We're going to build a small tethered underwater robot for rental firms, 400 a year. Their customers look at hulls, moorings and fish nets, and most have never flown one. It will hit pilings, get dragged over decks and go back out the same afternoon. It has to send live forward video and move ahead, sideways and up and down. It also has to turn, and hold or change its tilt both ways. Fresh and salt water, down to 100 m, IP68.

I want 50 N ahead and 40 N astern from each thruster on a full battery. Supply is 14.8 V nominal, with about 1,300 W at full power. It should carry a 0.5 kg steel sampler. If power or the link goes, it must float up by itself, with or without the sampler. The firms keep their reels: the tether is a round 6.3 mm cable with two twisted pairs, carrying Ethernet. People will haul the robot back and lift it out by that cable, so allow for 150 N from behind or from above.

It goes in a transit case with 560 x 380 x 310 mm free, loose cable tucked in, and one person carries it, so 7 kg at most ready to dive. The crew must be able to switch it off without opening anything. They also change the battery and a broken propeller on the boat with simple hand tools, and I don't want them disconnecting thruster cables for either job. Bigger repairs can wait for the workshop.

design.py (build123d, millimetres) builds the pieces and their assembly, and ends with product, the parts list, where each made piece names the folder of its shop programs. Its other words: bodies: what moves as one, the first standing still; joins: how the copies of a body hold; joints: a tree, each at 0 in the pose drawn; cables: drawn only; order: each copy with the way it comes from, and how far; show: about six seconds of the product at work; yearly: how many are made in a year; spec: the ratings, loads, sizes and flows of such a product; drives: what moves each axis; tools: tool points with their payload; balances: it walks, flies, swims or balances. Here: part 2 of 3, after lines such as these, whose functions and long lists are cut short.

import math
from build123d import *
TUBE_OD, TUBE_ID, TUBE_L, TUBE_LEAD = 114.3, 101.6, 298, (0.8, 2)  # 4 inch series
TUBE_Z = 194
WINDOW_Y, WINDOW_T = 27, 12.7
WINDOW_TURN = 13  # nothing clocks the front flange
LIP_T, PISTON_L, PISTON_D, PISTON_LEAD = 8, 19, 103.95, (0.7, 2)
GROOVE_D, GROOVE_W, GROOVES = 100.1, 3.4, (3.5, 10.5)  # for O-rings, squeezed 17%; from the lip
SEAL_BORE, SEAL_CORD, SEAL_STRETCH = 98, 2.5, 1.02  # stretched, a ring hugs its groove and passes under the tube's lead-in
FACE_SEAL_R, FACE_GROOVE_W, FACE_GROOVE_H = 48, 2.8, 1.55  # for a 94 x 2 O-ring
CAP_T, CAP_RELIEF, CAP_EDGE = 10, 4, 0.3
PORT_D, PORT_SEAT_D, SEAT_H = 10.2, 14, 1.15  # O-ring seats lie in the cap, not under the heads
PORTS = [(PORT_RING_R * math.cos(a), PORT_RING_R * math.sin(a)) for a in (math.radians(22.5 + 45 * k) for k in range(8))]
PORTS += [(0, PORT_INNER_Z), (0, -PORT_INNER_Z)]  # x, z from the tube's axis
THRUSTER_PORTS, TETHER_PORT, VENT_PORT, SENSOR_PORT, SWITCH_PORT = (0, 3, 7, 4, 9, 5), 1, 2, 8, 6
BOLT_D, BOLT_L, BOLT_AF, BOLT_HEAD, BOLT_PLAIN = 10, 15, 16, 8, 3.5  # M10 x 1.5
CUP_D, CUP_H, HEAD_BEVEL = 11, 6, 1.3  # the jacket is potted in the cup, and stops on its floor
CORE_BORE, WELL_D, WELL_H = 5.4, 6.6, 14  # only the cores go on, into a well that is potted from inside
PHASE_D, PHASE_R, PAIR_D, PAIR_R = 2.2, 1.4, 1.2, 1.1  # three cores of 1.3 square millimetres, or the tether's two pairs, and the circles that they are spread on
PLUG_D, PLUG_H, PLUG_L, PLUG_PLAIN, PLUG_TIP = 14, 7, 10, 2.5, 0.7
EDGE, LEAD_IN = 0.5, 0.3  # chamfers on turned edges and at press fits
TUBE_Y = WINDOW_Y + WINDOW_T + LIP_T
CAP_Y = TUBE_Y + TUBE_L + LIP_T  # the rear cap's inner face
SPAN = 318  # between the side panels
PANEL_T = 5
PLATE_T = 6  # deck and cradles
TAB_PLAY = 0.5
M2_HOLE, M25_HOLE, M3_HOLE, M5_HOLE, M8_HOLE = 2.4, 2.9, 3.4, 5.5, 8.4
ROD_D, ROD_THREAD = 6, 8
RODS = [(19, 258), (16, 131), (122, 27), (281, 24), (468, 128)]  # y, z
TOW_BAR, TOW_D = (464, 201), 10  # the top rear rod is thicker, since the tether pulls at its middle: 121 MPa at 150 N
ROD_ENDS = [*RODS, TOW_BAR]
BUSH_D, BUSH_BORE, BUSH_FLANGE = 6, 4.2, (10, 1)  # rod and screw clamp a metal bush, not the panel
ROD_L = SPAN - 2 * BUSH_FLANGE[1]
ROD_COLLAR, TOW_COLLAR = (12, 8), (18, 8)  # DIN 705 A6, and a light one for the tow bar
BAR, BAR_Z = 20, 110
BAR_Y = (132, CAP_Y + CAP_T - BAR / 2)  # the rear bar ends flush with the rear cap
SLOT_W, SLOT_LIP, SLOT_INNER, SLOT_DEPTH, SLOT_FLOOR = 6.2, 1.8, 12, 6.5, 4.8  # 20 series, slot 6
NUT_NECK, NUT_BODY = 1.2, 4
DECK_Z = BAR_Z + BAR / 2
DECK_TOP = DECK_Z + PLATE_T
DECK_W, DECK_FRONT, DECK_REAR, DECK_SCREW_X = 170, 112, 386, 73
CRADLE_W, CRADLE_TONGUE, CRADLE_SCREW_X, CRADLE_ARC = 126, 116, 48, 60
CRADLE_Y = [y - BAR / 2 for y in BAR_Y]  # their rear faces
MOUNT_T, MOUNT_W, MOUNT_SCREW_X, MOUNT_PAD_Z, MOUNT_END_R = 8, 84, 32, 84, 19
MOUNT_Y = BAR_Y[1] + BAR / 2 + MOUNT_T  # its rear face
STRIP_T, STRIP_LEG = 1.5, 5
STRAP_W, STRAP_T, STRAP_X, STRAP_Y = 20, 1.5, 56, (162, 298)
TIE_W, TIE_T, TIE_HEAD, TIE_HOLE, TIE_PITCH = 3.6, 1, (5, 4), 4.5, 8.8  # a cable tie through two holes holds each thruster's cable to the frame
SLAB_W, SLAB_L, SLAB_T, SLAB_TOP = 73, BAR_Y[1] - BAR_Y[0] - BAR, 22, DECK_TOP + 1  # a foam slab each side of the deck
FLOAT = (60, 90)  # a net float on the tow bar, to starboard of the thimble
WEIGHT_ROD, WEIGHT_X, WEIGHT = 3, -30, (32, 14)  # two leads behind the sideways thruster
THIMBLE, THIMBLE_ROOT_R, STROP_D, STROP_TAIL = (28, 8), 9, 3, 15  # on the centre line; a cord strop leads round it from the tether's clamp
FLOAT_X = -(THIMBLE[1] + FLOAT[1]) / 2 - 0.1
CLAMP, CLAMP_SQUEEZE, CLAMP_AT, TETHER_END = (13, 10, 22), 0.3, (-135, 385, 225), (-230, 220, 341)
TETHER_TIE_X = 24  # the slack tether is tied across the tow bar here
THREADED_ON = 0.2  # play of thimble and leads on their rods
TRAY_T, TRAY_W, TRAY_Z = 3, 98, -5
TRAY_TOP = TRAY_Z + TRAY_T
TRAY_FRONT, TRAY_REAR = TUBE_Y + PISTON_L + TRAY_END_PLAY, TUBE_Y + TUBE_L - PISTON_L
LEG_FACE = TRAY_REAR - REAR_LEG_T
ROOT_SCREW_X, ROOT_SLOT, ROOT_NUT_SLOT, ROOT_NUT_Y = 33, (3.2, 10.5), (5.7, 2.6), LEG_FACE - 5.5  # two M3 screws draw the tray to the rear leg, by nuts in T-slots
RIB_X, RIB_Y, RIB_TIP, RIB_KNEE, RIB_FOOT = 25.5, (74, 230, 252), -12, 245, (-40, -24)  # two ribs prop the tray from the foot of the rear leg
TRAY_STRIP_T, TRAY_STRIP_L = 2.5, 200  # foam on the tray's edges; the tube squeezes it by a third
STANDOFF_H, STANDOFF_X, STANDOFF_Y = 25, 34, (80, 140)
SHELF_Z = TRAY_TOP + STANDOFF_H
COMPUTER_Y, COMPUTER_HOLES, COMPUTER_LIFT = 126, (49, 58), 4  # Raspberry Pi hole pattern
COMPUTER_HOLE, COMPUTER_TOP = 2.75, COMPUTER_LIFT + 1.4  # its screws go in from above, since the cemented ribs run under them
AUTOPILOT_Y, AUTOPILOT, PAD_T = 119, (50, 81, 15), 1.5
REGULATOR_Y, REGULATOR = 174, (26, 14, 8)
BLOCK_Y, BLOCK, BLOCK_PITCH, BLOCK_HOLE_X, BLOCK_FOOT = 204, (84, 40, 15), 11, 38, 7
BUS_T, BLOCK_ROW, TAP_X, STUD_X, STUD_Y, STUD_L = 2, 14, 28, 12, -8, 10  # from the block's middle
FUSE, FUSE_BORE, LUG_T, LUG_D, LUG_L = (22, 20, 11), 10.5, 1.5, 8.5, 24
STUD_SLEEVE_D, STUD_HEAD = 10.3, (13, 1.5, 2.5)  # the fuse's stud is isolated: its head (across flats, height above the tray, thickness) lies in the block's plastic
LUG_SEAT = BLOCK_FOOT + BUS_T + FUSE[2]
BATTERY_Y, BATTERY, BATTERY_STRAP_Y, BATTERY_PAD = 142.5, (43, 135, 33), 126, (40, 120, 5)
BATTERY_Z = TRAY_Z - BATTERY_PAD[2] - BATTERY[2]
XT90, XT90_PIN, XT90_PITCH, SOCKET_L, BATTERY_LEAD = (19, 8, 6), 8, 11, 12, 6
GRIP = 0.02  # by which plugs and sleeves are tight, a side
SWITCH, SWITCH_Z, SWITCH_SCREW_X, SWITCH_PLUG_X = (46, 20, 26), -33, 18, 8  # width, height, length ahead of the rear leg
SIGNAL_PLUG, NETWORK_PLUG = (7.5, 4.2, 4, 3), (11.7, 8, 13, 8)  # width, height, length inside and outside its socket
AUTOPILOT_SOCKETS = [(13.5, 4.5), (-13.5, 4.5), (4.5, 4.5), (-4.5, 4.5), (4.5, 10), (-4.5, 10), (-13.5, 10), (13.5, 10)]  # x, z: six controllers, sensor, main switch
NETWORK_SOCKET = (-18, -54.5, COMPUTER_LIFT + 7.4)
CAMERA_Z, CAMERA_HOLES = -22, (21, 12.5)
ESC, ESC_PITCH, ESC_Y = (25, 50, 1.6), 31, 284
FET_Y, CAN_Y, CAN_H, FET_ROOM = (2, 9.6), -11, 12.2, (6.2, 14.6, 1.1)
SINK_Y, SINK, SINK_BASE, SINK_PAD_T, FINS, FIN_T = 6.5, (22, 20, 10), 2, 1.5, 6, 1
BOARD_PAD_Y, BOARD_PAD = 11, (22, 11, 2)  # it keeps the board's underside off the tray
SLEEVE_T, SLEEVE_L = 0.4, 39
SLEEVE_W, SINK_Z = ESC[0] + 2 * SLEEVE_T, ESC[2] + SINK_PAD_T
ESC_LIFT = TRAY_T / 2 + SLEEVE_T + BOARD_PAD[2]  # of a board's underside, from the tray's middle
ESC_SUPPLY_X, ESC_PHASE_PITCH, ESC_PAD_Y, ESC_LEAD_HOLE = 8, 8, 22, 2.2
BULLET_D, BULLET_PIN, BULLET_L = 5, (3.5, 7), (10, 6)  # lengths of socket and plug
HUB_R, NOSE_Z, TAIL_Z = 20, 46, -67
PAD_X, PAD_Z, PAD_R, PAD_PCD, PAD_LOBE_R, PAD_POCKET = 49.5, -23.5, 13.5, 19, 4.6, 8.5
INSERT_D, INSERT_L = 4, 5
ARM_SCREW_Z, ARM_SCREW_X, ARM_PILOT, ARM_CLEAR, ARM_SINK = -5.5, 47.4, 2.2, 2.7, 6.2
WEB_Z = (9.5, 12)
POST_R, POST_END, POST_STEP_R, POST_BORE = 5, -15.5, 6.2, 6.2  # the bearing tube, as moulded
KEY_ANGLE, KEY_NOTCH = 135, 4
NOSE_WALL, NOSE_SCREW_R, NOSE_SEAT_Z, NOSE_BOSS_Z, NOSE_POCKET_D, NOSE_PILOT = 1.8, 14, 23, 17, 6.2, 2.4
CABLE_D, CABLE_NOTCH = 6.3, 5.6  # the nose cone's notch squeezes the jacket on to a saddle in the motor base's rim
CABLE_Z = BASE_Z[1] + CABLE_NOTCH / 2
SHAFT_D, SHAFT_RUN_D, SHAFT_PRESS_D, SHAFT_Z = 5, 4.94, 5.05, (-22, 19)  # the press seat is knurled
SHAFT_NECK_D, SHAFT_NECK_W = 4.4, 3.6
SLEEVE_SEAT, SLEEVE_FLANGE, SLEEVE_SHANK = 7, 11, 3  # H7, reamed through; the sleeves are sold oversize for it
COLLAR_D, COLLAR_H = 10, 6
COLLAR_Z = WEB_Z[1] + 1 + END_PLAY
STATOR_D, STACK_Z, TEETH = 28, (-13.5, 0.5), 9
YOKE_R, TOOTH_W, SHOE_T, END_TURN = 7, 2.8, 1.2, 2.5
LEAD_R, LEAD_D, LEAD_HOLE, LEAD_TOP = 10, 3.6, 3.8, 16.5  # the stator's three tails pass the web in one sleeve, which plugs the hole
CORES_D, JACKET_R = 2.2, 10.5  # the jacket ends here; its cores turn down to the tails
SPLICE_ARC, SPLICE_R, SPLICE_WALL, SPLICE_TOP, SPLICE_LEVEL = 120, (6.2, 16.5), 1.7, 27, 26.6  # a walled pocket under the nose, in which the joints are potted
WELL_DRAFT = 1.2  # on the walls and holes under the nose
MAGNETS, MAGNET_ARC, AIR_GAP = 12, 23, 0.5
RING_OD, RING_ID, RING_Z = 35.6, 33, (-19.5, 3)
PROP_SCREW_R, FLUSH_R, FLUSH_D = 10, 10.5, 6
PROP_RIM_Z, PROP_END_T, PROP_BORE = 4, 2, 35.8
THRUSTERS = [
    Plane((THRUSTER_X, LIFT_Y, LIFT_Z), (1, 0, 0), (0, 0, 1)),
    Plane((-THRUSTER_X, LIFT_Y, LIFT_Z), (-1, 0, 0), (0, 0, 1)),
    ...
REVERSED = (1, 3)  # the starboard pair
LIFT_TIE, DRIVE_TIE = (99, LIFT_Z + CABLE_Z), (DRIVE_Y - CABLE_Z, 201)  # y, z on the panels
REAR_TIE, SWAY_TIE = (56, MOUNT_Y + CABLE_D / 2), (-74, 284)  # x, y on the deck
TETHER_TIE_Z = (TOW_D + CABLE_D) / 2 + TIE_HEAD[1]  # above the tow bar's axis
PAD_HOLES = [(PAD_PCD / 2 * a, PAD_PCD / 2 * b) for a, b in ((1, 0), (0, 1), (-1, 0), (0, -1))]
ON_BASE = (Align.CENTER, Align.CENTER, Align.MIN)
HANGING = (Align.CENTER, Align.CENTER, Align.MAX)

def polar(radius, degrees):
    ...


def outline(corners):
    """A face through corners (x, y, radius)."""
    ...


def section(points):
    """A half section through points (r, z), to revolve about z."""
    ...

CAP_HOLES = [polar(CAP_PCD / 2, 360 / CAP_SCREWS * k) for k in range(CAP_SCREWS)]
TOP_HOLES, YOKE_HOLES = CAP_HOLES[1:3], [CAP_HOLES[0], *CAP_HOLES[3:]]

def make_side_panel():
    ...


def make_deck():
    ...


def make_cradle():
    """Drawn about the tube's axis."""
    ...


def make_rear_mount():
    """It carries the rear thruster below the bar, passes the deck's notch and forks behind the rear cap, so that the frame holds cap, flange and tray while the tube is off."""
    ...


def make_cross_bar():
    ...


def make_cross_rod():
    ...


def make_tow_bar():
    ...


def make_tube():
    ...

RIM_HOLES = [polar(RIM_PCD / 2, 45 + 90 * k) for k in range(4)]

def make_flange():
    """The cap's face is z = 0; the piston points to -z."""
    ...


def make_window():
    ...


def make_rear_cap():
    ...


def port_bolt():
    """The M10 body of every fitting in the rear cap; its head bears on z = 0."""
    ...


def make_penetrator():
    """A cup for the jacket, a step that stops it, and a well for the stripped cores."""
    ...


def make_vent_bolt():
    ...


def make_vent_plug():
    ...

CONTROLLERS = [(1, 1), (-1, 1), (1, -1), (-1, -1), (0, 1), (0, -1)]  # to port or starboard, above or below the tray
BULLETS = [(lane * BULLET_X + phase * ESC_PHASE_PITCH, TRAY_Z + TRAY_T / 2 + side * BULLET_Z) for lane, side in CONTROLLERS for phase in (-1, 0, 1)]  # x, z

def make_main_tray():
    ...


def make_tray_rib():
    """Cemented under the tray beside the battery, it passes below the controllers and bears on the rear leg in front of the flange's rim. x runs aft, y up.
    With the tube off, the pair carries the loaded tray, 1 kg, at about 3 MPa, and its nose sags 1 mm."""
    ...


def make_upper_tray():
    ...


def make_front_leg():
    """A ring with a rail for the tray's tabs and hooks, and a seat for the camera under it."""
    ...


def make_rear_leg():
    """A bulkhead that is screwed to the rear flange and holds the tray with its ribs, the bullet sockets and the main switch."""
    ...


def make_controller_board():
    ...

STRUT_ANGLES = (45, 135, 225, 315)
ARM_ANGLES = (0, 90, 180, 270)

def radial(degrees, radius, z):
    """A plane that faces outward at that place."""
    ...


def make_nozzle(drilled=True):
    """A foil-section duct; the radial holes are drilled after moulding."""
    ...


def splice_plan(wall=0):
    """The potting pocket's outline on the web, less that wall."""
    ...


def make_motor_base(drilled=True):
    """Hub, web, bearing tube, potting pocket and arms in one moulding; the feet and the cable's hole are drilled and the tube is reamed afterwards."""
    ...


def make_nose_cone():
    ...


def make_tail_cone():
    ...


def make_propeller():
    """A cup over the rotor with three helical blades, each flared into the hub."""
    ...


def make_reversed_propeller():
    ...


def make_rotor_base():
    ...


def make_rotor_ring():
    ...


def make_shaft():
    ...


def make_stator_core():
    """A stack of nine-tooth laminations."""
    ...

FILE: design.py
def stator_tails():
    """The sleeved tails and, above them, the three solder joints and the cable's stripped cores, drawn as one"""
    root = STACK_Z[1] + 1.5
    with BuildPart(mode=Mode.PRIVATE) as part:
        with Locations((LEAD_R, 0, root)):
            Cylinder(LEAD_D / 2, LEAD_TOP - root, align=ON_BASE)
        with Locations((JACKET_R - CORES_D / 2, 0, LEAD_TOP)):
            Cylinder(CORES_D / 2, CABLE_Z + CORES_D / 2 - LEAD_TOP, align=ON_BASE)
    return part.part


def make_stator_winding():
    """Nine coils in star, their links in a ring, and the three sleeved tails that pass the motor base's web."""
    rear, front = STACK_Z
    with BuildPart() as part:
        with BuildPart(mode=Mode.PRIVATE) as coil:
            for radius, width in ((YOKE_R, 4.8), (STATOR_D / 2 - SHOE_T - 0.7, 7.6)):
                with BuildSketch(radial(0, radius, (front + rear) / 2)):
                    RectangleRounded(front - rear + 2 * END_TURN, width, 2)
            loft()
            with Locations((0, 0, rear)):
                Box(STATOR_D, TOOTH_W, front - rear, align=ON_BASE, mode=Mode.SUBTRACT)
        with PolarLocations(0, TEETH):
            add(coil.part)
        revolve(section([(YOKE_R + 1, front + 1), (YOKE_R + 4, front + 1), (YOKE_R + 4, front + END_TURN + 1), (YOKE_R + 1, front + END_TURN + 1)]), Axis.Z)
        add(stator_tails())
    return part.part


def make_splice_potting():
    """Poured nose up into the motor base's pocket, before the bearings go in. Tails and jacket are first tacked in their holes with cyanoacrylate."""
    with BuildPart() as part:
        extrude(splice_plan(SPLICE_WALL), SPLICE_LEVEL - WEB_Z[1], taper=-WELL_DRAFT)
        add(stator_tails(), mode=Mode.SUBTRACT)
        with Locations(radial(0, HUB_R, CABLE_Z)):
            Hole(CABLE_D / 2, HUB_R - JACKET_R - 0.1)
    return part.part


def make_magnet():
    with BuildPart() as part:
        inner, outer, (rear, front) = STATOR_D / 2 + AIR_GAP, RING_ID / 2 - 0.06, STACK_Z
        revolve(section([(inner, rear), (outer, rear), (outer, front), (inner, front)]), Axis.Z, MAGNET_ARC)
    return part.part


def make_sleeve_bearing():
    bore, outer, flange = SHAFT_D / 2, SLEEVE_SEAT / 2 + GRIP, SLEEVE_FLANGE / 2
    with BuildPart() as part:
        revolve(section([(bore, -SLEEVE_SHANK), (outer - 0.3, -SLEEVE_SHANK), (outer, 0.5 - SLEEVE_SHANK), (outer, 0), (flange, 0), (flange, 1), (bore + 0.3, 1), (bore, 0.7)]), Axis.Z)
        with Locations((0, 0, 1)), PolarLocations(flange, 3):
            Box(SLEEVE_FLANGE - bore, 0.8, 0.4, align=HANGING, mode=Mode.SUBTRACT)  # water grooves
    return part.part


def shaft_collar(bore, outer, height, screw_d):
    with BuildPart() as part:
        Cylinder(outer / 2, height, align=ON_BASE)
        chamfer(part.edges().filter_by(GeomType.CIRCLE), 0.3)
        Hole(bore / 2)
        with Locations(radial(0, outer / 2, height / 2)):
            Hole(screw_d / 2, outer / 2)
    return part.part


def screw(d, length, head, key=0.0):
    """A screw whose head (r, z) stands on z = 0, with a hexagon socket for that key, or a cross recess."""
    r, tip, top = d / 2, 0.12 * d, head[-1][1]
    with BuildPart(mode=Mode.PRIVATE) as part:
        revolve(section([(0, -length), (r - tip, -length), (r, tip - length), (r, head[0][1]), *[p for p in head if p[0] > r or p[1] > head[0][1]], (0, top)]), Axis.Z)
        with BuildSketch(Plane.XY.offset(top)):
            if key:
                RegularPolygon(key / 2, 6, major_radius=False)
            else:
                Rectangle(0.9 * d, 0.22 * d)
                Rectangle(0.22 * d, 0.9 * d)
        extrude(amount=-0.35 * d, mode=Mode.SUBTRACT)
    return part.part


def button_screw(d, length):
    r, h = 0.95 * d, 0.55 * d
    return screw(d, length, [(r, 0), (r, 0.15 * h), (0.9 * r, 0.4 * h), (0.7 * r, 0.75 * h), (0.45 * r, h)], {3: 2, 4: 2.5, 5: 3}[d])


def pan_screw(d, length, head_d, head_h):
    r = head_d / 2
    return screw(d, length, [(r, 0), (r, 0.45 * head_h), (0.85 * r, 0.8 * head_h), (0.6 * r, head_h)])


def grub_screw(d):
    """As long as it is thick."""
    with BuildPart() as part:
        revolve(section([(0, 0), (d / 2, 0), (d / 2, -0.88 * d), (0.38 * d, -d), (0, -d)]), Axis.Z)
        with BuildSketch():
            RegularPolygon(d / 4, 6, major_radius=False)
        extrude(amount=-0.4 * d, mode=Mode.SUBTRACT)
    return part.part


def nut(d, across, height):
    with BuildPart() as part:
        with BuildSketch():
            RegularPolygon(across / 2, 6, major_radius=False)
            Circle(d / 2, mode=Mode.SUBTRACT)
        extrude(amount=height)
        revolve(section([(0, 0), (across / 2, 0), (0.6 * across, 0.06 * across), (0.6 * across, height - 0.06 * across), (across / 2, height), (0, height)]), Axis.Z, mode=Mode.INTERSECT)
    return part.part


def bush(outer, inner, low, high):
    with BuildPart() as part:
        revolve(section([(inner / 2, low), (outer / 2, low), (outer / 2, high), (inner / 2, high)]), Axis.Z)
    return part.part


def o_ring(bore, cord):
    with BuildPart() as part:
        Torus((bore + cord) / 2, cord / 2)
    return part.part


def make_potting():
    """The first pour fills the penetrator's cup round the end of the jacket."""
    return bush(CUP_D, CABLE_D, BOLT_HEAD - CUP_H, BOLT_HEAD)


PHASE_CORES = [polar(PHASE_R, 90 - 120 * phase) for phase in (-1, 0, 1)]  # x, z from a penetrator's axis
TETHER_CORES = [polar(PAIR_R, 45 + 90 * k) for k in range(4)]


def core_potting(d, cores):
    """The second pour, by needle from the inner end: it closes the jacket's cut face and surrounds each core, so that water inside a jacket stops here."""
    step, floor = WELL_H - BOLT_L, BOLT_HEAD - CUP_H
    with BuildPart() as part:
        revolve(section([(0, -BOLT_L), (WELL_D / 2, -BOLT_L), (WELL_D / 2, step), (CORE_BORE / 2, step), (CORE_BORE / 2, floor), (0, floor)]), Axis.Z)
        with Locations(*[(x, -z) for x, z in cores]):
            Hole(d / 2)
    return part.part


def make_slot_nut():
    """It bears on the slot's lips at z = 0; its neck stands between them."""
    with BuildPart() as part:
        with BuildSketch(Plane.YZ):
            half = [(2.9, NUT_NECK), (2.9, 0), (5.5, 0), (5.5, -1.2), (2.7, -NUT_BODY)]
            Polygon(*half, *[(-y, z) for y, z in half[::-1]], align=None)
        extrude(amount=5, both=True)
        Hole(2.5)
    return part.part


def make_edge_strip():
    inner, side = TUBE_OD / 2, PLATE_T / 2
    with BuildPart() as part:
        channel = section([(inner, -side - 1), (inner + STRIP_T + STRIP_LEG, -side - 1), (inner + STRIP_T + STRIP_LEG, -side), (inner + STRIP_T, -side),
                           (inner + STRIP_T, side), (inner + STRIP_T + STRIP_LEG, side), (inner + STRIP_T + STRIP_LEG, side + 1), (inner, side + 1)])
        revolve(channel.rotate(Axis.Z, -90 - CRADLE_ARC + 3), Axis.Z, 2 * (CRADLE_ARC - 3))
    return part.part


def make_tube_strap():
    """Round the tube and under the deck; drawn about the tube's axis."""
    under = DECK_Z - TUBE_Z
    with BuildPart() as part:
        with BuildSketch():
            for grow, mode in ((STRAP_T, Mode.ADD), (0, Mode.SUBTRACT)):
                r, x = TUBE_OD / 2 + grow, STRAP_X + grow
                with BuildLine():
                    ThreePointArc((r, 0), (0, r), (-r, 0))
                    Polyline((-r, 0), (-x, under + PLATE_T), (-x, under - grow), (x, under - grow), (x, under + PLATE_T), (r, 0))
                make_face(mode=mode)
        extrude(amount=STRAP_W / 2, both=True)
    return part.part


def band(width, low, high, thick, breadth):
    """A strap round a box of that width, from low to high; y runs through it."""
    with BuildPart() as part:
        with BuildSketch(Plane.XZ):
            with Locations((0, (low + high) / 2)):
                RectangleRounded(width + 2 * thick, high - low + 2 * thick, thick)
                Rectangle(width, high - low, mode=Mode.SUBTRACT)
        extrude(amount=breadth / 2, both=True)
    return part.part


def make_cable_tie():
    """Round an upper and a lower controller, over their heat sinks; drawn about the tray's middle."""
    shoulder, top = ESC_LIFT + SINK_Z + SINK_BASE + SLEEVE_T, ESC_LIFT + SINK_Z + SINK[2]
    half = [(SINK[0] / 2, -top), (SLEEVE_W / 2, -shoulder), (SLEEVE_W / 2, shoulder), (SINK[0] / 2, top)]
    with BuildPart() as part:
        with BuildSketch(Plane.XZ):
            inside = Polygon(*half, *[(-x, z) for x, z in half[::-1]], align=None)
            offset(amount=TIE_T)
            add(inside, mode=Mode.SUBTRACT)
        extrude(amount=TIE_W / 2, both=True)
        with Locations((0, 0, top)):
            Box(TIE_HEAD[0], TIE_W + 2, TIE_HEAD[1], align=ON_BASE)
    return part.part


def plate_tie(thickness):
    """Drawn tight over a cable that lies on z = 0, and through two holes in the plate under it."""
    with BuildPart() as part:
        with BuildSketch(Plane.XZ):
            inside = add(outline([(CABLE_D / 2, -thickness, 0), (CABLE_D / 2, CABLE_D, 3), (-CABLE_D / 2, CABLE_D, 3), (-CABLE_D / 2, -thickness, 0)]))
            offset(amount=TIE_T)
            add(inside, mode=Mode.SUBTRACT)
        extrude(amount=TIE_W / 2, both=True)
        with Locations((0, 0, CABLE_D)):
            Box(TIE_HEAD[0], TIE_W + 2, TIE_HEAD[1], align=ON_BASE)
    return part.part


def make_tether_tie():
    """Two loops, crosswise on one head: one round the tow bar, which runs along x, and one round the tether above it."""
    loops = ((Plane.YZ, 0, TOW_D), (Plane.XZ, TETHER_TIE_Z, CABLE_D))
    with BuildPart() as part:
        with Locations((0, 0, TOW_D / 2)):
            Box(TIE_HEAD[0], TIE_HEAD[0], TIE_HEAD[1], align=ON_BASE)
        for plane, z, d in loops:
            with BuildSketch(plane):
                with Locations((0, z)):
                    Circle(d / 2 + TIE_T)
                    Circle(d / 2, mode=Mode.SUBTRACT)
            extrude(amount=TIE_W / 2, both=True)
    return part.part


def make_rod_bush():
    (flange, thick), bore, shank = BUSH_FLANGE, BUSH_BORE / 2, BUSH_D / 2 + GRIP
    with BuildPart() as part:
        revolve(section([(bore, -PANEL_T), (shank - LEAD_IN, -PANEL_T), (shank, EDGE - PANEL_T), (shank, 0), (flange / 2, 0), (flange / 2, thick), (bore, thick)]), Axis.Z)
    return part.part


def make_thimble():
    """A grooved wheel that keeps the strop's eye above three diameters' radius."""
    (across, width), groove = THIMBLE, STROP_D / 2 + 0.2
    with BuildPart() as part:
        Cylinder(across / 2, width)
        Hole((TOW_D + THREADED_ON) / 2)
        with BuildSketch(Plane.XZ):
            with Locations((THIMBLE_ROOT_R + groove + across / 2, 0)):
                SlotCenterToCenter(across, 2 * groove)
        revolve(axis=Axis.Z, mode=Mode.SUBTRACT)
    return part.part


STROP_ENDS = [((CABLE_D + STROP_D) / 2 + EDGE, s * (STROP_D + EDGE) / 2) for s in (1, -1)]  # in the clamp, from the tether's axis


def make_tether_clamp():
    """It seizes both ends of the strop to the tether, which runs straight through on the axis."""
    with BuildPart() as part:
        with BuildSketch():
            with Locations(((STROP_D + EDGE) / 2, 0)):
                RectangleRounded(*CLAMP[:2], STROP_D)
            Circle(CABLE_D / 2 - CLAMP_SQUEEZE, mode=Mode.SUBTRACT)
            with Locations(*STROP_ENDS):
                Circle(STROP_D / 2 - CLAMP_SQUEEZE, mode=Mode.SUBTRACT)
        extrude(amount=CLAMP[2] / 2, both=True)
    return part.part


def make_stern_float():
    across, length = FLOAT
    with BuildPart() as part:
        Cylinder(across / 2, length)
        fillet(part.edges().filter_by(GeomType.CIRCLE), 8)
        Hole(TOW_D / 2 - GRIP)
    return part.part


def make_trim_weight():
    with BuildPart() as part:
        Cylinder(WEIGHT[0] / 2, WEIGHT[1])
        fillet(part.edges().filter_by(GeomType.CIRCLE), 2)
        Hole((ROD_D + THREADED_ON) / 2)
    return part.part


def make_shrink_sleeve():
    """Shrunk on: it spans capacitors and pads, closes on the board at the motor's end and has a window for the heat sink."""
    end, board, under = SLEEVE_L / 2, ESC[2], -BOARD_PAD[2]
    cans, sink, front, rear = board + CAN_H, SINK_Z + SINK_BASE, SINK_Y - SINK[1] / 2, SINK_Y + SINK[1] / 2
    profile = [(-end - 2, under), (rear, under), (rear + 1.5, 0), (end + 2, 0), (end + 2, board), (rear + 2, board), (rear + 1, sink), (front - 1.5, sink),
               (CAN_Y + 4.5, cans), (CAN_Y - 4.5, cans), (-end + 1, sink), (-end - 2, sink)]
    with BuildPart() as part:
        for grow, mode in ((SLEEVE_T, Mode.ADD), (-GRIP, Mode.SUBTRACT)):
            with BuildSketch(Plane.YZ):
                Polygon(*profile, align=None)
                offset(amount=grow, kind=Kind.INTERSECTION)
                Rectangle(SLEEVE_L, 4 * cans, mode=Mode.INTERSECT)
            extrude(amount=ESC[0] / 2 + grow, both=True, mode=mode)
        with Locations((0, SINK_Y, SINK_Z)):
            Box(SINK[0] + EDGE, SINK[1] + EDGE, SINK[2], align=ON_BASE, mode=Mode.SUBTRACT)
    return part.part


def make_thermal_pad():
    """Pressed over the six transistors; drawn about the heat sink's middle."""
    with BuildPart() as part:
        Box(*SINK[:2], SINK_PAD_T, align=ON_BASE)
        with Locations((0, sum(FET_Y) / 2 - SINK_Y)), GridLocations(ESC_PHASE_PITCH, 1, 3, 1):
            Box(*FET_ROOM, align=ON_BASE, mode=Mode.SUBTRACT)
    return part.part


def make_heat_sink():
    width, length, height = SINK
    with BuildPart() as part:
        Box(width, length, SINK_BASE, align=ON_BASE)
        with GridLocations((width - FIN_T) / (FINS - 1), 1, FINS, 1):
            Box(FIN_T, length, height, align=ON_BASE)
    return part.part


def keyed_outline(size, grow):
    """A small plug's section: one cut corner keys it."""
    x, y = size[0] / 2 + grow, size[1] / 2 + grow
    return outline([(x, y, 0), (1 - x, y, 0), (-x, y - 1, 0), (-x, -y, 0), (x, -y, 0)])


def keyed_plug(size):
    """It enters its socket toward -z."""
    with BuildPart() as part:
        extrude(keyed_outline(size, 0), size[2], dir=(0, 0, -1))
        extrude(keyed_outline(size, 0), size[3], dir=(0, 0, 1))
    return part.part


def keyed_socket(size):
    """The room for that plug, to subtract."""
    with BuildPart(mode=Mode.PRIVATE) as room:
        extrude(keyed_outline(size, -GRIP), size[2], dir=(0, 0, -1))
    return room.part


def make_standoff():
    with BuildPart() as part:
        with BuildSketch():
            RegularPolygon(2.75, 6, major_radius=False, rotation=30)
        extrude(amount=STANDOFF_H)
        with Locations(Plane.XY.offset(STANDOFF_H), Plane.YX):
            Hole(1.5, 7)
    return part.part


def make_computer():
    """On four plain spacers, its sockets toward the window; drawn about its hole pattern."""
    top = COMPUTER_TOP
    with BuildPart() as part:
        with BuildSketch(Plane.XY.offset(COMPUTER_LIFT)):
            with Locations((0, -10)):
                RectangleRounded(56, 85, 3)
        extrude(amount=top - COMPUTER_LIFT)
        with GridLocations(*COMPUTER_HOLES, 2, 2):
            Cylinder(2.5, COMPUTER_LIFT, align=ON_BASE)
            Hole(COMPUTER_HOLE / 2, top + 1)
        for x, y, size in ((-18, -44, (16, 21, 13.5)), (1, -46, (14, 17, 16)), (19, -46, (14, 17, 16)), (24.5, 0, (5, 51, 8.5)), (0, 4, (14, 14, 1.5)), (-16.5, -12, (22, 4, 5.5)), (-22.5, 2, (11, 15, 6))):
            with Locations((x, y, top)):
                Box(*size, align=ON_BASE)
        with Locations(*[(x, NETWORK_SOCKET[1], top + z) for x in (1, 19) for z in (4, 12)]):
            Box(12, 3, 5, mode=Mode.SUBTRACT)
        room = keyed_socket(NETWORK_PLUG)
        with Locations(Plane(NETWORK_SOCKET, (1, 0, 0), (0, -1, 0))):
            add(room, mode=Mode.SUBTRACT)
    return part.part


def make_autopilot():
    width, length, height = AUTOPILOT
    with BuildPart() as part:
        with BuildSketch():
            RectangleRounded(width, length, 7)
        extrude(amount=height)
        chamfer(part.faces().sort_by(Axis.Z)[-1].edges(), 2)
        with Locations((0, 0, height)), GridLocations(22, 9, 2, 6):
            Box(12, 4, 3, align=HANGING, mode=Mode.SUBTRACT)
        room = keyed_socket(SIGNAL_PLUG)
        with Locations(*[Plane((x, length / 2, z), (1, 0, 0), (0, 1, 0)) for x, z in AUTOPILOT_SOCKETS]):
            add(room, mode=Mode.SUBTRACT)
    return part.part


def block(width, length, height, corner=1):
    with BuildPart() as part:
        with BuildSketch():
            RectangleRounded(width, length, corner)
        extrude(amount=height)
    return part.part


def plug_outline(grow):
    """XT90: two cut corners key it."""
    x, y = XT90[0] / 2 + grow, XT90[1] / 2 + grow
    return outline([(x, y, 0), (2.5 - x, y, 0), (-x, y - 2.5, 0), (-x, 2.5 - y, 0), (2.5 - x, -y, 0), (x, -y, 0)])


def make_battery_socket():
    with BuildPart() as part:
        extrude(plug_outline(1), SOCKET_L, dir=(0, 0, -1))
        extrude(plug_outline(-GRIP), XT90_PIN + 0.5, dir=(0, 0, -1), mode=Mode.SUBTRACT)
    return part.part


def make_battery_plug():
    with BuildPart() as part:
        extrude(plug_outline(0), XT90_PIN, dir=(0, 0, -1))
        extrude(plug_outline(1), XT90[2], dir=(0, 0, 1))
    return part.part


def make_bullet_socket():
    with BuildPart() as part:
        Cylinder(BULLET_D / 2, BULLET_L[0], align=HANGING)
        CounterSinkHole(BULLET_PIN[0] / 2 - GRIP, BULLET_PIN[0] / 2 + LEAD_IN, BULLET_PIN[1] + 0.5, counter_sink_angle=90)
    return part.part


def make_bullet_plug():
    pin, length = BULLET_PIN[0] / 2, BULLET_PIN[1]
    with BuildPart() as part:
        revolve(section([(0, -length), (pin - EDGE, -length), (pin, EDGE - length), (pin, 0), (BULLET_D / 2, 0), (BULLET_D / 2, BULLET_L[1]), (0, BULLET_L[1])]), Axis.Z)
    return part.part


def make_camera():
    """It looks along +z from four tapped spacers."""
    with BuildPart() as part:
        with GridLocations(*CAMERA_HOLES, 2, 2):
            Cylinder(1.9, 4, align=ON_BASE)
        with Locations((0, 0, 4)):
            Box(25, 24, 1, align=ON_BASE)
            Box(14, 14, 6, align=ON_BASE)
            Cylinder(7, 14, align=ON_BASE)
        with Locations((0, 0, 18)):
            Hole(4.5, 1)
        with GridLocations(*CAMERA_HOLES, 2, 2):
            Hole(1, 6)
    return part.part


def block_stud(side):
    """M8, its head moulded into the block's foot."""
    across, low, thick = STUD_HEAD
    with BuildPart(mode=Mode.PRIVATE) as part:
        with BuildSketch(Plane((side * STUD_X, STUD_Y, low))):
            RegularPolygon(across / 2, 6, major_radius=False)
        extrude(amount=thick)
        with Locations((side * STUD_X, STUD_Y, low)):
            Cylinder(4, LUG_SEAT + STUD_L - low, align=ON_BASE)
    return part.part


def make_fuse_stud():
    """It carries no current and touches no bar."""
    return block_stud(-1)


def make_terminal_block():
    """The insulating foot, with a barrier between the poles and a sleeve that lines the positive bar and the fuse round their stud."""
    width, depth, height = BLOCK
    with BuildPart() as part:
        Box(width, depth, BLOCK_FOOT, align=ON_BASE)
        Box(1.4, depth, height, align=ON_BASE)
        with Locations((-STUD_X, STUD_Y)):
            Cylinder(STUD_SLEEVE_D / 2, LUG_SEAT - 1, align=ON_BASE)
        add([block_stud(side) for side in (-1, 1)], mode=Mode.SUBTRACT)
        with GridLocations(2 * BLOCK_HOLE_X, 1, 2, 1):
            Hole(M3_HOLE / 2)
    return part.part


def bus_bar(side):
    """A bar with four screws. The negative one (side 1) has a live stud in a pillar as high as the fuse; the positive one is fed only through the fuse that stands on it."""
    with BuildPart() as part:
        with Locations((0, 0, BLOCK_FOOT)):
            with Locations((side * 1.5 * BLOCK_PITCH, 0)):
                Box(3 * BLOCK_PITCH - 2, BLOCK[1] - 2, BUS_T, align=ON_BASE)
            with Locations(*[(side * BLOCK_PITCH * (k + 0.5), BLOCK_ROW) for k in range(3)], (side * TAP_X, -BLOCK_ROW)):
                Cylinder(3.6, BUS_T + 4, align=ON_BASE)
            with Locations((side * STUD_X, STUD_Y)):
                if side > 0:
                    Cylinder(8, LUG_SEAT - BLOCK_FOOT, align=ON_BASE)
                else:
                    Hole(FUSE_BORE / 2)
        if side > 0:
            add(block_stud(side))
    return part.part


def make_main_fuse():
    with BuildPart() as part:
        add(block(*FUSE, 2))
        Hole(FUSE_BORE / 2)
    return part.part


def make_cable_lug():
    """Its barrel points along +y."""
    with BuildPart() as part:
        with BuildSketch():
            Circle(7.5)
            Rectangle(LUG_D - 2, LUG_L / 2 + 2, align=(Align.CENTER, Align.MIN))
            Circle(M8_HOLE / 2, mode=Mode.SUBTRACT)
        extrude(amount=LUG_T)
        with BuildSketch(Plane((0, LUG_L, LUG_D / 2), z_dir=(0, -1, 0))):
            Circle(LUG_D / 2 - 0.1)
        extrude(amount=LUG_L / 2)
    return part.part


def make_main_switch():
    """Its rear face, z = 0, is screwed to the rear leg; the heavy leads leave at its front."""
    with BuildPart() as part:
        add(block(*SWITCH, 2))
        room = keyed_socket(SIGNAL_PLUG)
        with Locations(Plane((SWITCH_PLUG_X, 0, 0), (1, 0, 0), (0, 0, -1))):
            add(room, mode=Mode.SUBTRACT)
        with Locations(Plane.YX), Locations((0, SWITCH_SCREW_X), (0, -SWITCH_SCREW_X)):
            Hole(1.5, 7)  # M3
    return part.part


def make_power_knob():
    """A rotary switch in a bulkhead bolt; knob and body are drawn as one"""
    with BuildPart() as part:
        add(port_bolt())
        revolve(section([(0, BOLT_HEAD), (3, BOLT_HEAD), (3, BOLT_HEAD + 1), (PLUG_D / 2, BOLT_HEAD + 1), (PLUG_D / 2, BOLT_HEAD + PLUG_H), (0, BOLT_HEAD + PLUG_H)]), Axis.Z)
        with Locations((0, 0, BOLT_HEAD + 1)), PolarLocations(PLUG_D / 2 + 0.6, 8):
            Cylinder(1.4, PLUG_H, align=ON_BASE, mode=Mode.SUBTRACT)
        with Locations((0, 0, -BOLT_L)):
            Box(5, 3, 3, align=HANGING)
    return part.part


def make_pressure_sensor():
    with BuildPart() as part:
        add(port_bolt())
        with Locations((0, 0, BOLT_HEAD)):
            Hole(1.6, 2)
        with Locations((0, 0, -BOLT_L)):
            Box(6, 3, 5, align=HANGING)
    return part.part


# ================================================================ places
def facing(origin, way, x_dir=None):
    """A place whose z points that way."""
    return Plane(origin=origin, x_dir=x_dir, z_dir=way).location


def in_thrusters(*places, only=range(6)):
    return [THRUSTERS[k].location * place for k in only for place in places]


def pad_screws(plate):
    """The four places over a thruster's inserts, behind a plate of that thickness."""
    return [radial(0, PAD_X + plate, PAD_Z).location * Pos(*hole) for hole in PAD_HOLES]


def in_tube(x, y, z):
    return x, y, TUBE_Z + z

def port(k, y):
    return facing(in_tube(PORTS[k][0], y, PORTS[k][1]), (0, 1, 0), (1, 0, 0))


HERE = Location()
AHEAD, AFT, UP, DOWN, PORT, STARBOARD = (0, -1, 0), (0, 1, 0), (0, 0, 1), (0, 0, -1), (1, 0, 0), (-1, 0, 0)
ENDS = [facing(in_tube(0, WINDOW_Y + WINDOW_T, 0), AHEAD, PORT) * Rot(0, 0, WINDOW_TURN), facing(in_tube(0, CAP_Y, 0), AFT, STARBOARD)]
CABLE_PORTS = (*THRUSTER_PORTS, TETHER_PORT)
BAR_SCREWS = [facing((s * DECK_SCREW_X, y, DECK_TOP), UP, PORT) for y in BAR_Y for s in (1, -1)]
BAR_SCREWS += [facing((s * CRADLE_SCREW_X, y - PLATE_T, BAR_Z), AHEAD, PORT) for y in CRADLE_Y for s in (1, -1)]
MOUNT_BOLTS = [facing((s * MOUNT_SCREW_X, MOUNT_Y, BAR_Z), AFT, PORT) for s in (1, -1)]
PANEL_SCREW_X = SPAN / 2 + PANEL_T
STANDOFFS = [(s * STANDOFF_X, y) for y in STANDOFF_Y for s in (1, -1)]
COMPUTER_SCREWS = [(a * COMPUTER_HOLES[0], COMPUTER_Y + b * COMPUTER_HOLES[1]) for a in (0.5, -0.5) for b in (0.5, -0.5)]
CONTROLLER_PLACES = [facing(in_tube(lane * ESC_PITCH, ESC_Y, TRAY_Z + TRAY_T / 2 + s * ESC_LIFT), (0, 0, s), (s, 0, 0)) for lane, s in CONTROLLERS]
STUDS = [in_tube(s * STUD_X, BLOCK_Y + STUD_Y, TRAY_TOP + LUG_SEAT) for s in (-1, 1)]  # positive, negative
AUTOPILOT_Z, AUTOPILOT_REAR = SHELF_Z + TRAY_T + PAD_T, AUTOPILOT_Y + AUTOPILOT[1] / 2
SIGNAL_PLUGS = [*[(x, AUTOPILOT_REAR, AUTOPILOT_Z + z) for x, z in AUTOPILOT_SOCKETS], (SWITCH_PLUG_X, LEG_FACE, SWITCH_Z)]
NETWORK_PLACE = (NETWORK_SOCKET[0], COMPUTER_Y + NETWORK_SOCKET[1], TRAY_TOP + NETWORK_SOCKET[2])
SOCKET_Y, SOCKET_Z = BATTERY_Y + BATTERY[1] / 2 + BATTERY_LEAD + SOCKET_L, BATTERY_Z + BATTERY[2] / 2
ROD_COLLARS = [facing((WEIGHT_X + s * (WEIGHT[1] + THREADED_ON / 2), *RODS[WEIGHT_ROD]), (s, 0, 0), AFT) for s in (1, -1)]
TOW_COLLARS = [facing(((THIMBLE[1] + THREADED_ON) / 2, *TOW_BAR), PORT, AFT), facing((FLOAT_X - FLOAT[1] / 2, *TOW_BAR), STARBOARD, AFT)]
TETHER_WAY = (Vector(TETHER_END) - Vector(CLAMP_AT)).normalized()
CLAMP_PLANE = Plane(CLAMP_AT, TETHER_WAY.cross(Vector(DOWN)), TETHER_WAY)  # x toward the strop
PANEL_TIES = [facing((s * SPAN / 2, *place), (-s, 0, 0), across) for place, across in ((LIFT_TIE, UP), (DRIVE_TIE, AFT)) for s in (1, -1)]
DECK_TIES = [facing((*place, DECK_TOP), UP, across) for place, across in ((REAR_TIE, AFT), (SWAY_TIE, PORT))]

if __name__ == "__main__":
    side_panel, cross_bar, cross_rod, cradle, edge_strip, tube_strap = make_side_panel(), make_cross_bar(), make_cross_rod(), make_cradle(), make_edge_strip(), make_tube_strap()
    m5_screw, slot_nut, rod_screw, mount_screw = pan_screw(5, 12, 9.5, 3.7), make_slot_nut(), button_screw(4, 12), button_screw(3, 10)
    short_screw, (cap_screw, yoke_screw) = button_screw(3, 6), [screw(3, length, [(2.75, 0), (2.75, 2.7), (2.5, 3)], 2.5) for length in (16, 25)]
    mount_bolt, stern_screw, panel_tie, deck_tie = button_screw(5, 14), button_screw(3, 12), plate_tie(PANEL_T), plate_tie(PLATE_T)
    flange, radial_seal, face_seal, port_seal = make_flange(), o_ring(SEAL_BORE * SEAL_STRETCH, SEAL_CORD), o_ring(94, 2), o_ring(10, 1.5)
    penetrator, port_nut, potting, phase_potting = make_penetrator(), nut(10, 16, 5), make_potting(), core_potting(PHASE_D, PHASE_CORES)
    standoff, controller_board, shrink_sleeve = make_standoff(), make_controller_board(), make_shrink_sleeve()
    thermal_pad, heat_sink, board_pad, cable_tie = make_thermal_pad(), make_heat_sink(), block(*BOARD_PAD), make_cable_tie()
    bullet_socket, bullet_plug, signal_plug, tray_strip = make_bullet_socket(), make_bullet_plug(), keyed_plug(SIGNAL_PLUG), block(TRAY_STRIP_T, TRAY_STRIP_L, TRAY_T, 0.5)
    cable_lug, stud_nut, leg_screw, tray_rib = make_cable_lug(), nut(8, 13, 6.8), button_screw(3, 10), make_tray_rib()
    rod_bush, rod_collar, tow_collar, collar_screw = make_rod_bush(), shaft_collar(ROD_D, *ROD_COLLAR, 4), shaft_collar(TOW_D, *TOW_COLLAR, 4), grub_screw(4)
    foam_slab, trim_weight = block(SLAB_W, SLAB_L, SLAB_T, 4), make_trim_weight()
    computer_screw, computer_nut = pan_screw(2.5, 12, 5, 2.1), nut(2.5, 5, 2)
    camera_screw, block_screw, block_nut = pan_screw(2, 6, 4, 1.6), button_screw(3, 14), nut(3, 5.5, 2.4)
    nozzle, motor_base, nose_cone, tail_cone = make_nozzle(), make_motor_base(), make_nose_cone(), make_tail_cone()
    plain_propeller, reversed_propeller = make_propeller(), make_reversed_propeller()
    rotor_base, rotor_ring, shaft, magnet = make_rotor_base(), make_rotor_ring(), make_shaft(), make_magnet()
    stator_core, stator_winding, splice_potting = make_stator_core(), make_stator_winding(), make_splice_potting()
    sleeve_bearing, collar, set_screw, insert = make_sleeve_bearing(), shaft_collar(SHAFT_D, COLLAR_D, COLLAR_H, 3), grub_screw(3), bush(INSERT_D, 3, -INSERT_L, 0)
    arm_screw, nose_screw = screw(2.5, 8, [(1.25, -1.25), (2.5, 0)]), pan_screw(2.9, 13, 5.5, 2.4)
    assembly = Compound(children=[
        *[facing((x, 0, 0), PORT, AFT) * side_panel for x in (SPAN / 2, -PANEL_SCREW_X)],  # Side panel
        *[facing((-SPAN / 2, y, BAR_Z), PORT, AFT) * cross_bar for y in BAR_Y],  # Cross bar
        *[facing((-ROD_L / 2, y, z), PORT, AFT) * cross_rod for y, z in RODS],  # Cross rod
        facing((-ROD_L / 2, *TOW_BAR), PORT, AFT) * make_tow_bar(),  # Tow bar-1
        *[facing((s * SPAN / 2, y, z), (-s, 0, 0), AFT) * rod_bush for s in (1, -1) for y, z in ROD_ENDS],  # Rod bush
        Location((0, 0, DECK_Z)) * make_deck(),  # Deck-1
        *[facing(in_tube(0, y, 0), AHEAD, PORT) * cradle for y in CRADLE_Y],  # Cradle
        facing((0, MOUNT_Y, 0), AHEAD, PORT) * make_rear_mount(),  # Rear mount-1
        *[facing(in_tube(0, y - PLATE_T / 2, 0), AHEAD, PORT) * edge_strip for y in CRADLE_Y],  # Edge strip
        *[facing(in_tube(0, y, 0), AHEAD, PORT) * tube_strap for y in STRAP_Y],  # Tube strap
        *[place * m5_screw for place in BAR_SCREWS],  # Bar screw
        *[facing((s * PANEL_SCREW_X, y, BAR_Z), (s, 0, 0), AFT) * m5_screw for s in (1, -1) for y in BAR_Y],  # Bar screw
        *[place * Pos(0, 0, -PLATE_T - SLOT_LIP) * slot_nut for place in BAR_SCREWS],  # Slot nut
        *[place * mount_bolt for place in MOUNT_BOLTS],  # Mount bolt
        *[place * Pos(0, 0, -MOUNT_T - SLOT_LIP) * slot_nut for place in MOUNT_BOLTS],  # Slot nut
        *[facing((s * PANEL_SCREW_X, y, z), (s, 0, 0), AFT) * rod_screw for s in (1, -1) for y, z in ROD_ENDS],  # Rod screw
        *[place * panel_tie for place in PANEL_TIES],  # Panel tie
        *[place * deck_tie for place in DECK_TIES],  # Deck tie
        facing((0, *TOW_BAR), PORT, AFT) * make_thimble(),  # Thimble-1
        CLAMP_PLANE.location * make_tether_clamp(),  # Tether clamp-1
        Location((TETHER_TIE_X, *TOW_BAR)) * make_tether_tie(),  # Tether tie-1
        *[place * tow_collar for place in TOW_COLLARS],  # Tow collar
        *[place * rod_collar for place in ROD_COLLARS],  # Rod collar
        *[place * radial(0, TOW_COLLAR[0] / 2, TOW_COLLAR[1] / 2).location * collar_screw for place in TOW_COLLARS],  # Collar screw
        *[place * radial(0, ROD_D / 2 + 4, ROD_COLLAR[1] / 2).location * collar_screw for place in ROD_COLLARS],  # Collar screw
        *[facing((WEIGHT_X + s * WEIGHT[1] / 2, *RODS[WEIGHT_ROD]), PORT, AFT) * trim_weight for s in (1, -1)],  # Trim weight
        *[Location((s * (DECK_W + SLAB_W + TAB_PLAY) / 2, sum(BAR_Y) / 2, SLAB_TOP - SLAB_T)) * foam_slab for s in (1, -1)],  # Foam slab
        facing((FLOAT_X, *TOW_BAR), PORT, AFT) * make_stern_float(),  # Stern float-1

        facing(in_tube(0, TUBE_Y, 0), AFT, PORT) * make_tube(),  # Tube-1
        *[end * flange for end in ENDS],  # Flange
        *[end * Pos(0, 0, -LIP_T - start - GROOVE_W / 2) * radial_seal for end in ENDS for start in GROOVES],  # Radial seal
        *[end * Pos(0, 0, -FACE_GROOVE_H / 2) * face_seal for end in ENDS],  # Face seal
        ENDS[0] * make_window(),  # Window-1
        ENDS[1] * make_rear_cap(),  # Rear cap-1
        *[end * Pos(x, y, t) * cap_screw for end, t, holes in zip(ENDS, (WINDOW_T, CAP_T), (CAP_HOLES, TOP_HOLES)) for x, y in holes],  # Cap screw
        *[ENDS[1] * Pos(x, y, CAP_T + MOUNT_T) * yoke_screw for x, y in YOKE_HOLES],  # Yoke screw
        *[port(k, CAP_Y + CAP_T) * penetrator for k in CABLE_PORTS],  # Penetrator
        *[port(k, CAP_Y + CAP_T) * potting for k in CABLE_PORTS],  # Potting
        *[port(k, CAP_Y + CAP_T) * phase_potting for k in THRUSTER_PORTS],  # Core potting
        port(TETHER_PORT, CAP_Y + CAP_T) * core_potting(PAIR_D, TETHER_CORES),  # Tether potting-1
        port(VENT_PORT, CAP_Y + CAP_T) * make_vent_bolt(),  # Vent bolt-1
        port(VENT_PORT, CAP_Y + CAP_T + BOLT_HEAD) * make_vent_plug(),  # Vent plug-1
        port(VENT_PORT, CAP_Y + CAP_T + BOLT_HEAD - SEAT_H / 2) * o_ring(6, 1.5),  # Vent seal-1
        port(SWITCH_PORT, CAP_Y + CAP_T) * make_power_knob(),  # Power knob-1
        port(SENSOR_PORT, CAP_Y + CAP_T) * make_pressure_sensor(),  # Pressure sensor-1
        *[port(k, CAP_Y + CAP_T - SEAT_H / 2) * port_seal for k in range(len(PORTS))],  # Port seal
        *[port(k, CAP_Y + CAP_RELIEF - 5) * port_nut for k in range(len(PORTS))],  # Port nut

        Location(in_tube(0, 0, TRAY_Z)) * make_main_tray(),  # Main tray-1
        *[facing(in_tube(s * RIB_X - TRAY_T / 2, 0, 0), PORT, AFT) * tray_rib for s in (1, -1)],  # Tray rib
        *[facing(in_tube(s * ROOT_SCREW_X, TRAY_REAR, TRAY_Z + TRAY_T / 2), AFT, UP) * block_screw for s in (1, -1)],  # Root screw
        *[facing(in_tube(s * ROOT_SCREW_X, ROOT_NUT_Y, TRAY_Z + TRAY_T / 2), AHEAD, UP) * block_nut for s in (1, -1)],  # Root nut
        *[Location(in_tube(s * (TRAY_W + TRAY_STRIP_T) / 2, (TRAY_FRONT + TRAY_REAR) / 2, TRAY_Z)) * tray_strip for s in (1, -1)],  # Tray strip
        Location(in_tube(0, 0, SHELF_Z)) * make_upper_tray(),  # Upper tray-1
        facing(in_tube(0, TRAY_FRONT + TRAY_T, 0), AHEAD, PORT) * make_front_leg(),  # Front leg-1
        facing(in_tube(0, TRAY_REAR, 0), AHEAD, PORT) * make_rear_leg(),  # Rear leg-1
        *[facing(in_tube(x, LEG_FACE, z), AHEAD, PORT) * leg_screw for x, z in RIM_HOLES],  # Leg screw
        facing(in_tube(0, LEG_FACE, SWITCH_Z), AHEAD, PORT) * make_main_switch(),  # Main switch-1
        *[facing(in_tube(s * SWITCH_SCREW_X, TRAY_REAR, SWITCH_Z), AFT, PORT) * leg_screw for s in (1, -1)],  # Leg screw
        *[Location(in_tube(x, y, TRAY_TOP)) * standoff for x, y in STANDOFFS],  # Standoff
        *[facing(in_tube(x, y, z), way) * short_screw for z, way in ((TRAY_Z, DOWN), (SHELF_Z + TRAY_T, UP)) for x, y in STANDOFFS],  # Tray screw
        Location(in_tube(0, COMPUTER_Y, TRAY_TOP)) * make_computer(),  # Computer-1
        *[Location(in_tube(x, y, TRAY_TOP + COMPUTER_TOP)) * computer_screw for x, y in COMPUTER_SCREWS],  # Computer screw
        *[facing(in_tube(x, y, TRAY_Z), DOWN, PORT) * computer_nut for x, y in COMPUTER_SCREWS],  # Computer nut
        Location(in_tube(0, AUTOPILOT_Y, SHELF_Z + TRAY_T)) * block(40, 60, PAD_T),  # Damping pad-1
        Location(in_tube(0, AUTOPILOT_Y, AUTOPILOT_Z)) * make_autopilot(),  # Autopilot-1
        *[facing(in_tube(*place), AFT, PORT) * signal_plug for place in SIGNAL_PLUGS],  # Signal plug
        facing(in_tube(*NETWORK_PLACE), AHEAD, PORT) * keyed_plug(NETWORK_PLUG),  # Network plug-1
        facing(in_tube(0, TRAY_FRONT, CAMERA_Z), AHEAD, PORT) * make_camera(),  # Camera-1
        *[facing(in_tube(a * CAMERA_HOLES[0], TRAY_FRONT + TRAY_T, CAMERA_Z + b * CAMERA_HOLES[1]), AFT) * camera_screw for a in (0.5, -0.5) for b in (0.5, -0.5)],  # Camera screw
        Location(in_tube(0, REGULATOR_Y, TRAY_TOP)) * block(*REGULATOR),  # Regulator-1
        Location(in_tube(0, BLOCK_Y, TRAY_TOP)) * make_terminal_block(),  # Terminal block-1
        Location(in_tube(0, BLOCK_Y, TRAY_TOP)) * bus_bar(-1),  # Positive bar-1
        Location(in_tube(0, BLOCK_Y, TRAY_TOP)) * bus_bar(1),  # Negative bar-1
        Location(in_tube(0, BLOCK_Y, TRAY_TOP)) * make_fuse_stud(),  # Fuse stud-1
        *[Location(in_tube(s * BLOCK_HOLE_X, BLOCK_Y, TRAY_TOP + BLOCK_FOOT)) * block_screw for s in (1, -1)],  # Block screw
        *[facing(in_tube(s * BLOCK_HOLE_X, BLOCK_Y, TRAY_Z), DOWN) * block_nut for s in (1, -1)],  # Block nut
        Location(in_tube(0, BATTERY_Y, TRAY_Z - BATTERY_PAD[2])) * block(*BATTERY_PAD),  # Battery pad-1
        Location(in_tube(0, BATTERY_Y, BATTERY_Z)) * block(*BATTERY, 3),  # Battery-1
        facing(in_tube(0, SOCKET_Y, SOCKET_Z), AFT, PORT) * make_battery_socket(),  # Battery socket-1
        Location(in_tube(0, BATTERY_STRAP_Y, 0)) * band(BATTERY[0], BATTERY_Z, TRAY_TOP, STRAP_T, STRAP_W),  # Battery strap-1
        facing(in_tube(0, SOCKET_Y, SOCKET_Z), AFT, PORT) * make_battery_plug(),  # Battery plug-1
        Location(STUDS[0]) * Pos(0, 0, -FUSE[2]) * make_main_fuse(),  # Main fuse-1
        *[Location(stud) * cable_lug for stud in STUDS],  # Cable lug
        *[Location(stud) * Pos(0, 0, LUG_T) * stud_nut for stud in STUDS],  # Stud nut
        *[place * controller_board for place in CONTROLLER_PLACES],  # Controller board
        *[place * Pos(0, SINK_Y, ESC[2]) * thermal_pad for place in CONTROLLER_PLACES],  # Thermal pad
        *[place * Pos(0, SINK_Y, SINK_Z) * heat_sink for place in CONTROLLER_PLACES],  # Heat sink
        *[place * Pos(0, BOARD_PAD_Y, -BOARD_PAD[2]) * board_pad for place in CONTROLLER_PLACES],  # Board pad
        *[place * shrink_sleeve for place in CONTROLLER_PLACES],  # Shrink sleeve
        *[facing(in_tube(x, TRAY_REAR, z), AFT, PORT) * bullet_socket for x, z in BULLETS],  # Bullet socket
        *[facing(in_tube(x, TRAY_REAR, z), AFT, PORT) * bullet_plug for x, z in BULLETS],  # Bullet plug
        *[Location(in_tube(x, ESC_Y + SINK_Y, TRAY_Z + TRAY_T / 2)) * cable_tie for x in (ESC_PITCH, -ESC_PITCH, 0)],  # Cable tie

        *[place * nozzle for place in in_thrusters(HERE)],  # Nozzle
        *[place * insert for place in in_thrusters(*pad_screws(0))],  # Insert
        *[place * mount_screw for place in in_thrusters(*pad_screws(PANEL_T), only=range(4))],  # Mount screw
        *[place * mount_screw for place in in_thrusters(*pad_screws(PLATE_T), only=[5])],  # Mount screw
        *[place * stern_screw for place in in_thrusters(*pad_screws(MOUNT_T), only=[4])],  # Stern screw
        *[place * tail_cone for place in in_thrusters(Rot(0, 0, STRUT_ANGLES[0]))],  # Tail cone
        *[place * motor_base for place in in_thrusters(HERE)],  # Motor base
        *[place * arm_screw for place in in_thrusters(*[radial(angle, ARM_SCREW_X, ARM_SCREW_Z).location for angle in ARM_ANGLES])],  # Arm screw
        *[place * nose_cone for place in in_thrusters(HERE)],  # Nose cone
        *[place * nose_screw for place in in_thrusters(Pos(0, NOSE_SCREW_R, NOSE_SEAT_Z), Pos(0, -NOSE_SCREW_R, NOSE_SEAT_Z))],  # Nose screw
        *[place * stator_core for place in in_thrusters(HERE)],  # Stator core
        *[place * stator_winding for place in in_thrusters(HERE)],  # Stator winding
        *[place * splice_potting for place in in_thrusters(HERE)],  # Splice potting
        *[place * sleeve_bearing for place in in_thrusters(Pos(0, 0, WEB_Z[1]), facing((0, 0, POST_END), DOWN))],  # Sleeve bearing
        *[place * shaft for place in in_thrusters(HERE)],  # Shaft
        *[place * rotor_base for place in in_thrusters(HERE)],  # Rotor base
        *[place * rotor_ring for place in in_thrusters(HERE)],  # Rotor ring
        *[place * magnet for place in in_thrusters(*[Rot(0, 0, 360 / MAGNETS * k) for k in range(MAGNETS)])],  # Magnet
        *[place * collar for place in in_thrusters(Pos(0, 0, COLLAR_Z) * Rot(0, 0, KEY_ANGLE))],  # Collar
        *[place * set_screw for place in in_thrusters(radial(KEY_ANGLE, SHAFT_NECK_D / 2 + 3, COLLAR_Z + COLLAR_H / 2).location)],  # Set screw
        *[place * plain_propeller for place in in_thrusters(HERE, only=[k for k in range(6) if k not in REVERSED])],  # Propeller
        *[place * reversed_propeller for place in in_thrusters(HERE, only=REVERSED)],  # Reversed propeller
        *[place * short_screw for place in in_thrusters(*[facing((s * PROP_SCREW_R, 0, SHAFT_Z[0] - PROP_END_T), DOWN) for s in (1, -1)])],  # Propeller screw
    ])


# ================================================================ wiring
def cable(d, finish, corners, easy=0):
    """A cable along those corners, each rounded to a little over three diameters, or to the easy radius where there is room."""
    points = [Vector(p) for p in corners]
    ways = [(b - a).normalized() for a, b in zip(points, points[1:])]
    through = [(points[0], ways[0])]
    for last, corner, following, before, after in zip(points, points[1:], points[2:], ways, ways[1:]):
        turn, room = math.tan(math.radians(before.get_angle(after)) / 2), 0.45 * min((corner - last).length, (following - corner).length)
        cut = max(3.1 * d * turn, min(easy * turn, room))
        through += [(corner - before * cut, before), (corner + after * cut, after)] if turn > 0.001 else [(corner, after)]
    through.append((points[-1], ways[-1]))
    return {"d": d, "finish": finish, "through": [["hull", [round(v, 2) for v in p], [round(v, 3) for v in way]] for p, way in through]}


def wire(d, colour, corners):
    return cable(d, colour + " plastic", [in_tube(*p) for p in corners])


def jog(start, end):
    """The corners of an S of two equal bends between two ends that lie along y."""
    (x0, y0, z0), (x1, y1, z1) = start, end
    run, aside = y1 - y0, math.hypot(x1 - x0, z1 - z0)
    lead = run * min(1 + (aside / run) ** 2, 2) / 4
    return [start, (x0, y0 + lead, z0), (x1, y1 - lead, z1), end]


PORT_INSIDE, JACKET_END = CAP_Y + CAP_T - BOLT_L, CAP_Y + CAP_T + BOLT_HEAD - CUP_H
PANEL_RUN, DECK_RUN = (SPAN - CABLE_D) / 2, DECK_TOP + CABLE_D / 2
MAIN_D, SUPPLY_D = 6, 3  # 10 and 2 square millimetres of copper
SUPPLY_RUNS = [((21, 9), (9, 9)), ((9, 9), (11, 19)), ((7, 19), (9, 9)), ((9, 9), (15, 23)), ((25, 7), (27, 5)), ((7, 17), (9, 9))]  # red, black: straight at the block, straight at the board


def thruster_cable(k, corners, turn_y):
    """The jacket: from the motor's potting pocket, along those corners and through its tie, to the step in its penetrator."""
    x, z = PORTS[THRUSTER_PORTS[k]]
    start = THRUSTERS[k].from_local_coords((JACKET_R, 0, CABLE_Z))
    return cable(CABLE_D, "black rubber", [start, *corners, in_tube(x, turn_y, z), in_tube(x, JACKET_END, z)], easy=80)


def in_clamp(x, y, z):
    return CLAMP_PLANE.from_local_coords((x, y, z))


def tether():
    """From its penetrator aft to the tie on the tow bar, in a slack bight to the clamp, and away to the surface."""
    (x, z), (bar_y, bar_z) = PORTS[TETHER_PORT], TOW_BAR
    over = bar_z + TETHER_TIE_Z
    return cable(CABLE_D, "black rubber", [in_tube(x, JACKET_END, z), in_tube(x, 395, z), (TETHER_TIE_X, bar_y - 24, over), (TETHER_TIE_X, bar_y + 42, over), (-124, bar_y + 42, over + 2),
                                           (-124, bar_y - 14, over - 2), in_clamp(0, 0, -30), CLAMP_AT, TETHER_END], easy=25)


def strop():
    """From the clamp round the thimble and back. Pulled taut to any side, it keeps the clamp within 196 of the tie, where the tether's bight is 285 long."""
    (bar_y, bar_z), radius = TOW_BAR, THIMBLE_ROOT_R + STROP_D / 2 + 0.05
    legs = [[in_clamp(x, y, CLAMP[2] / 2 + STROP_TAIL), in_clamp(x, y, -22), (-30, bar_y - 37, bar_z + s * 4), (0, bar_y - 34, bar_z + s * radius), (0, bar_y + radius, bar_z + s * radius)] for (x, y), s in zip(STROP_ENDS, (-1, 1))]
    return cable(STROP_D, "light grey fabric", legs[0] + legs[1][::-1], easy=radius)
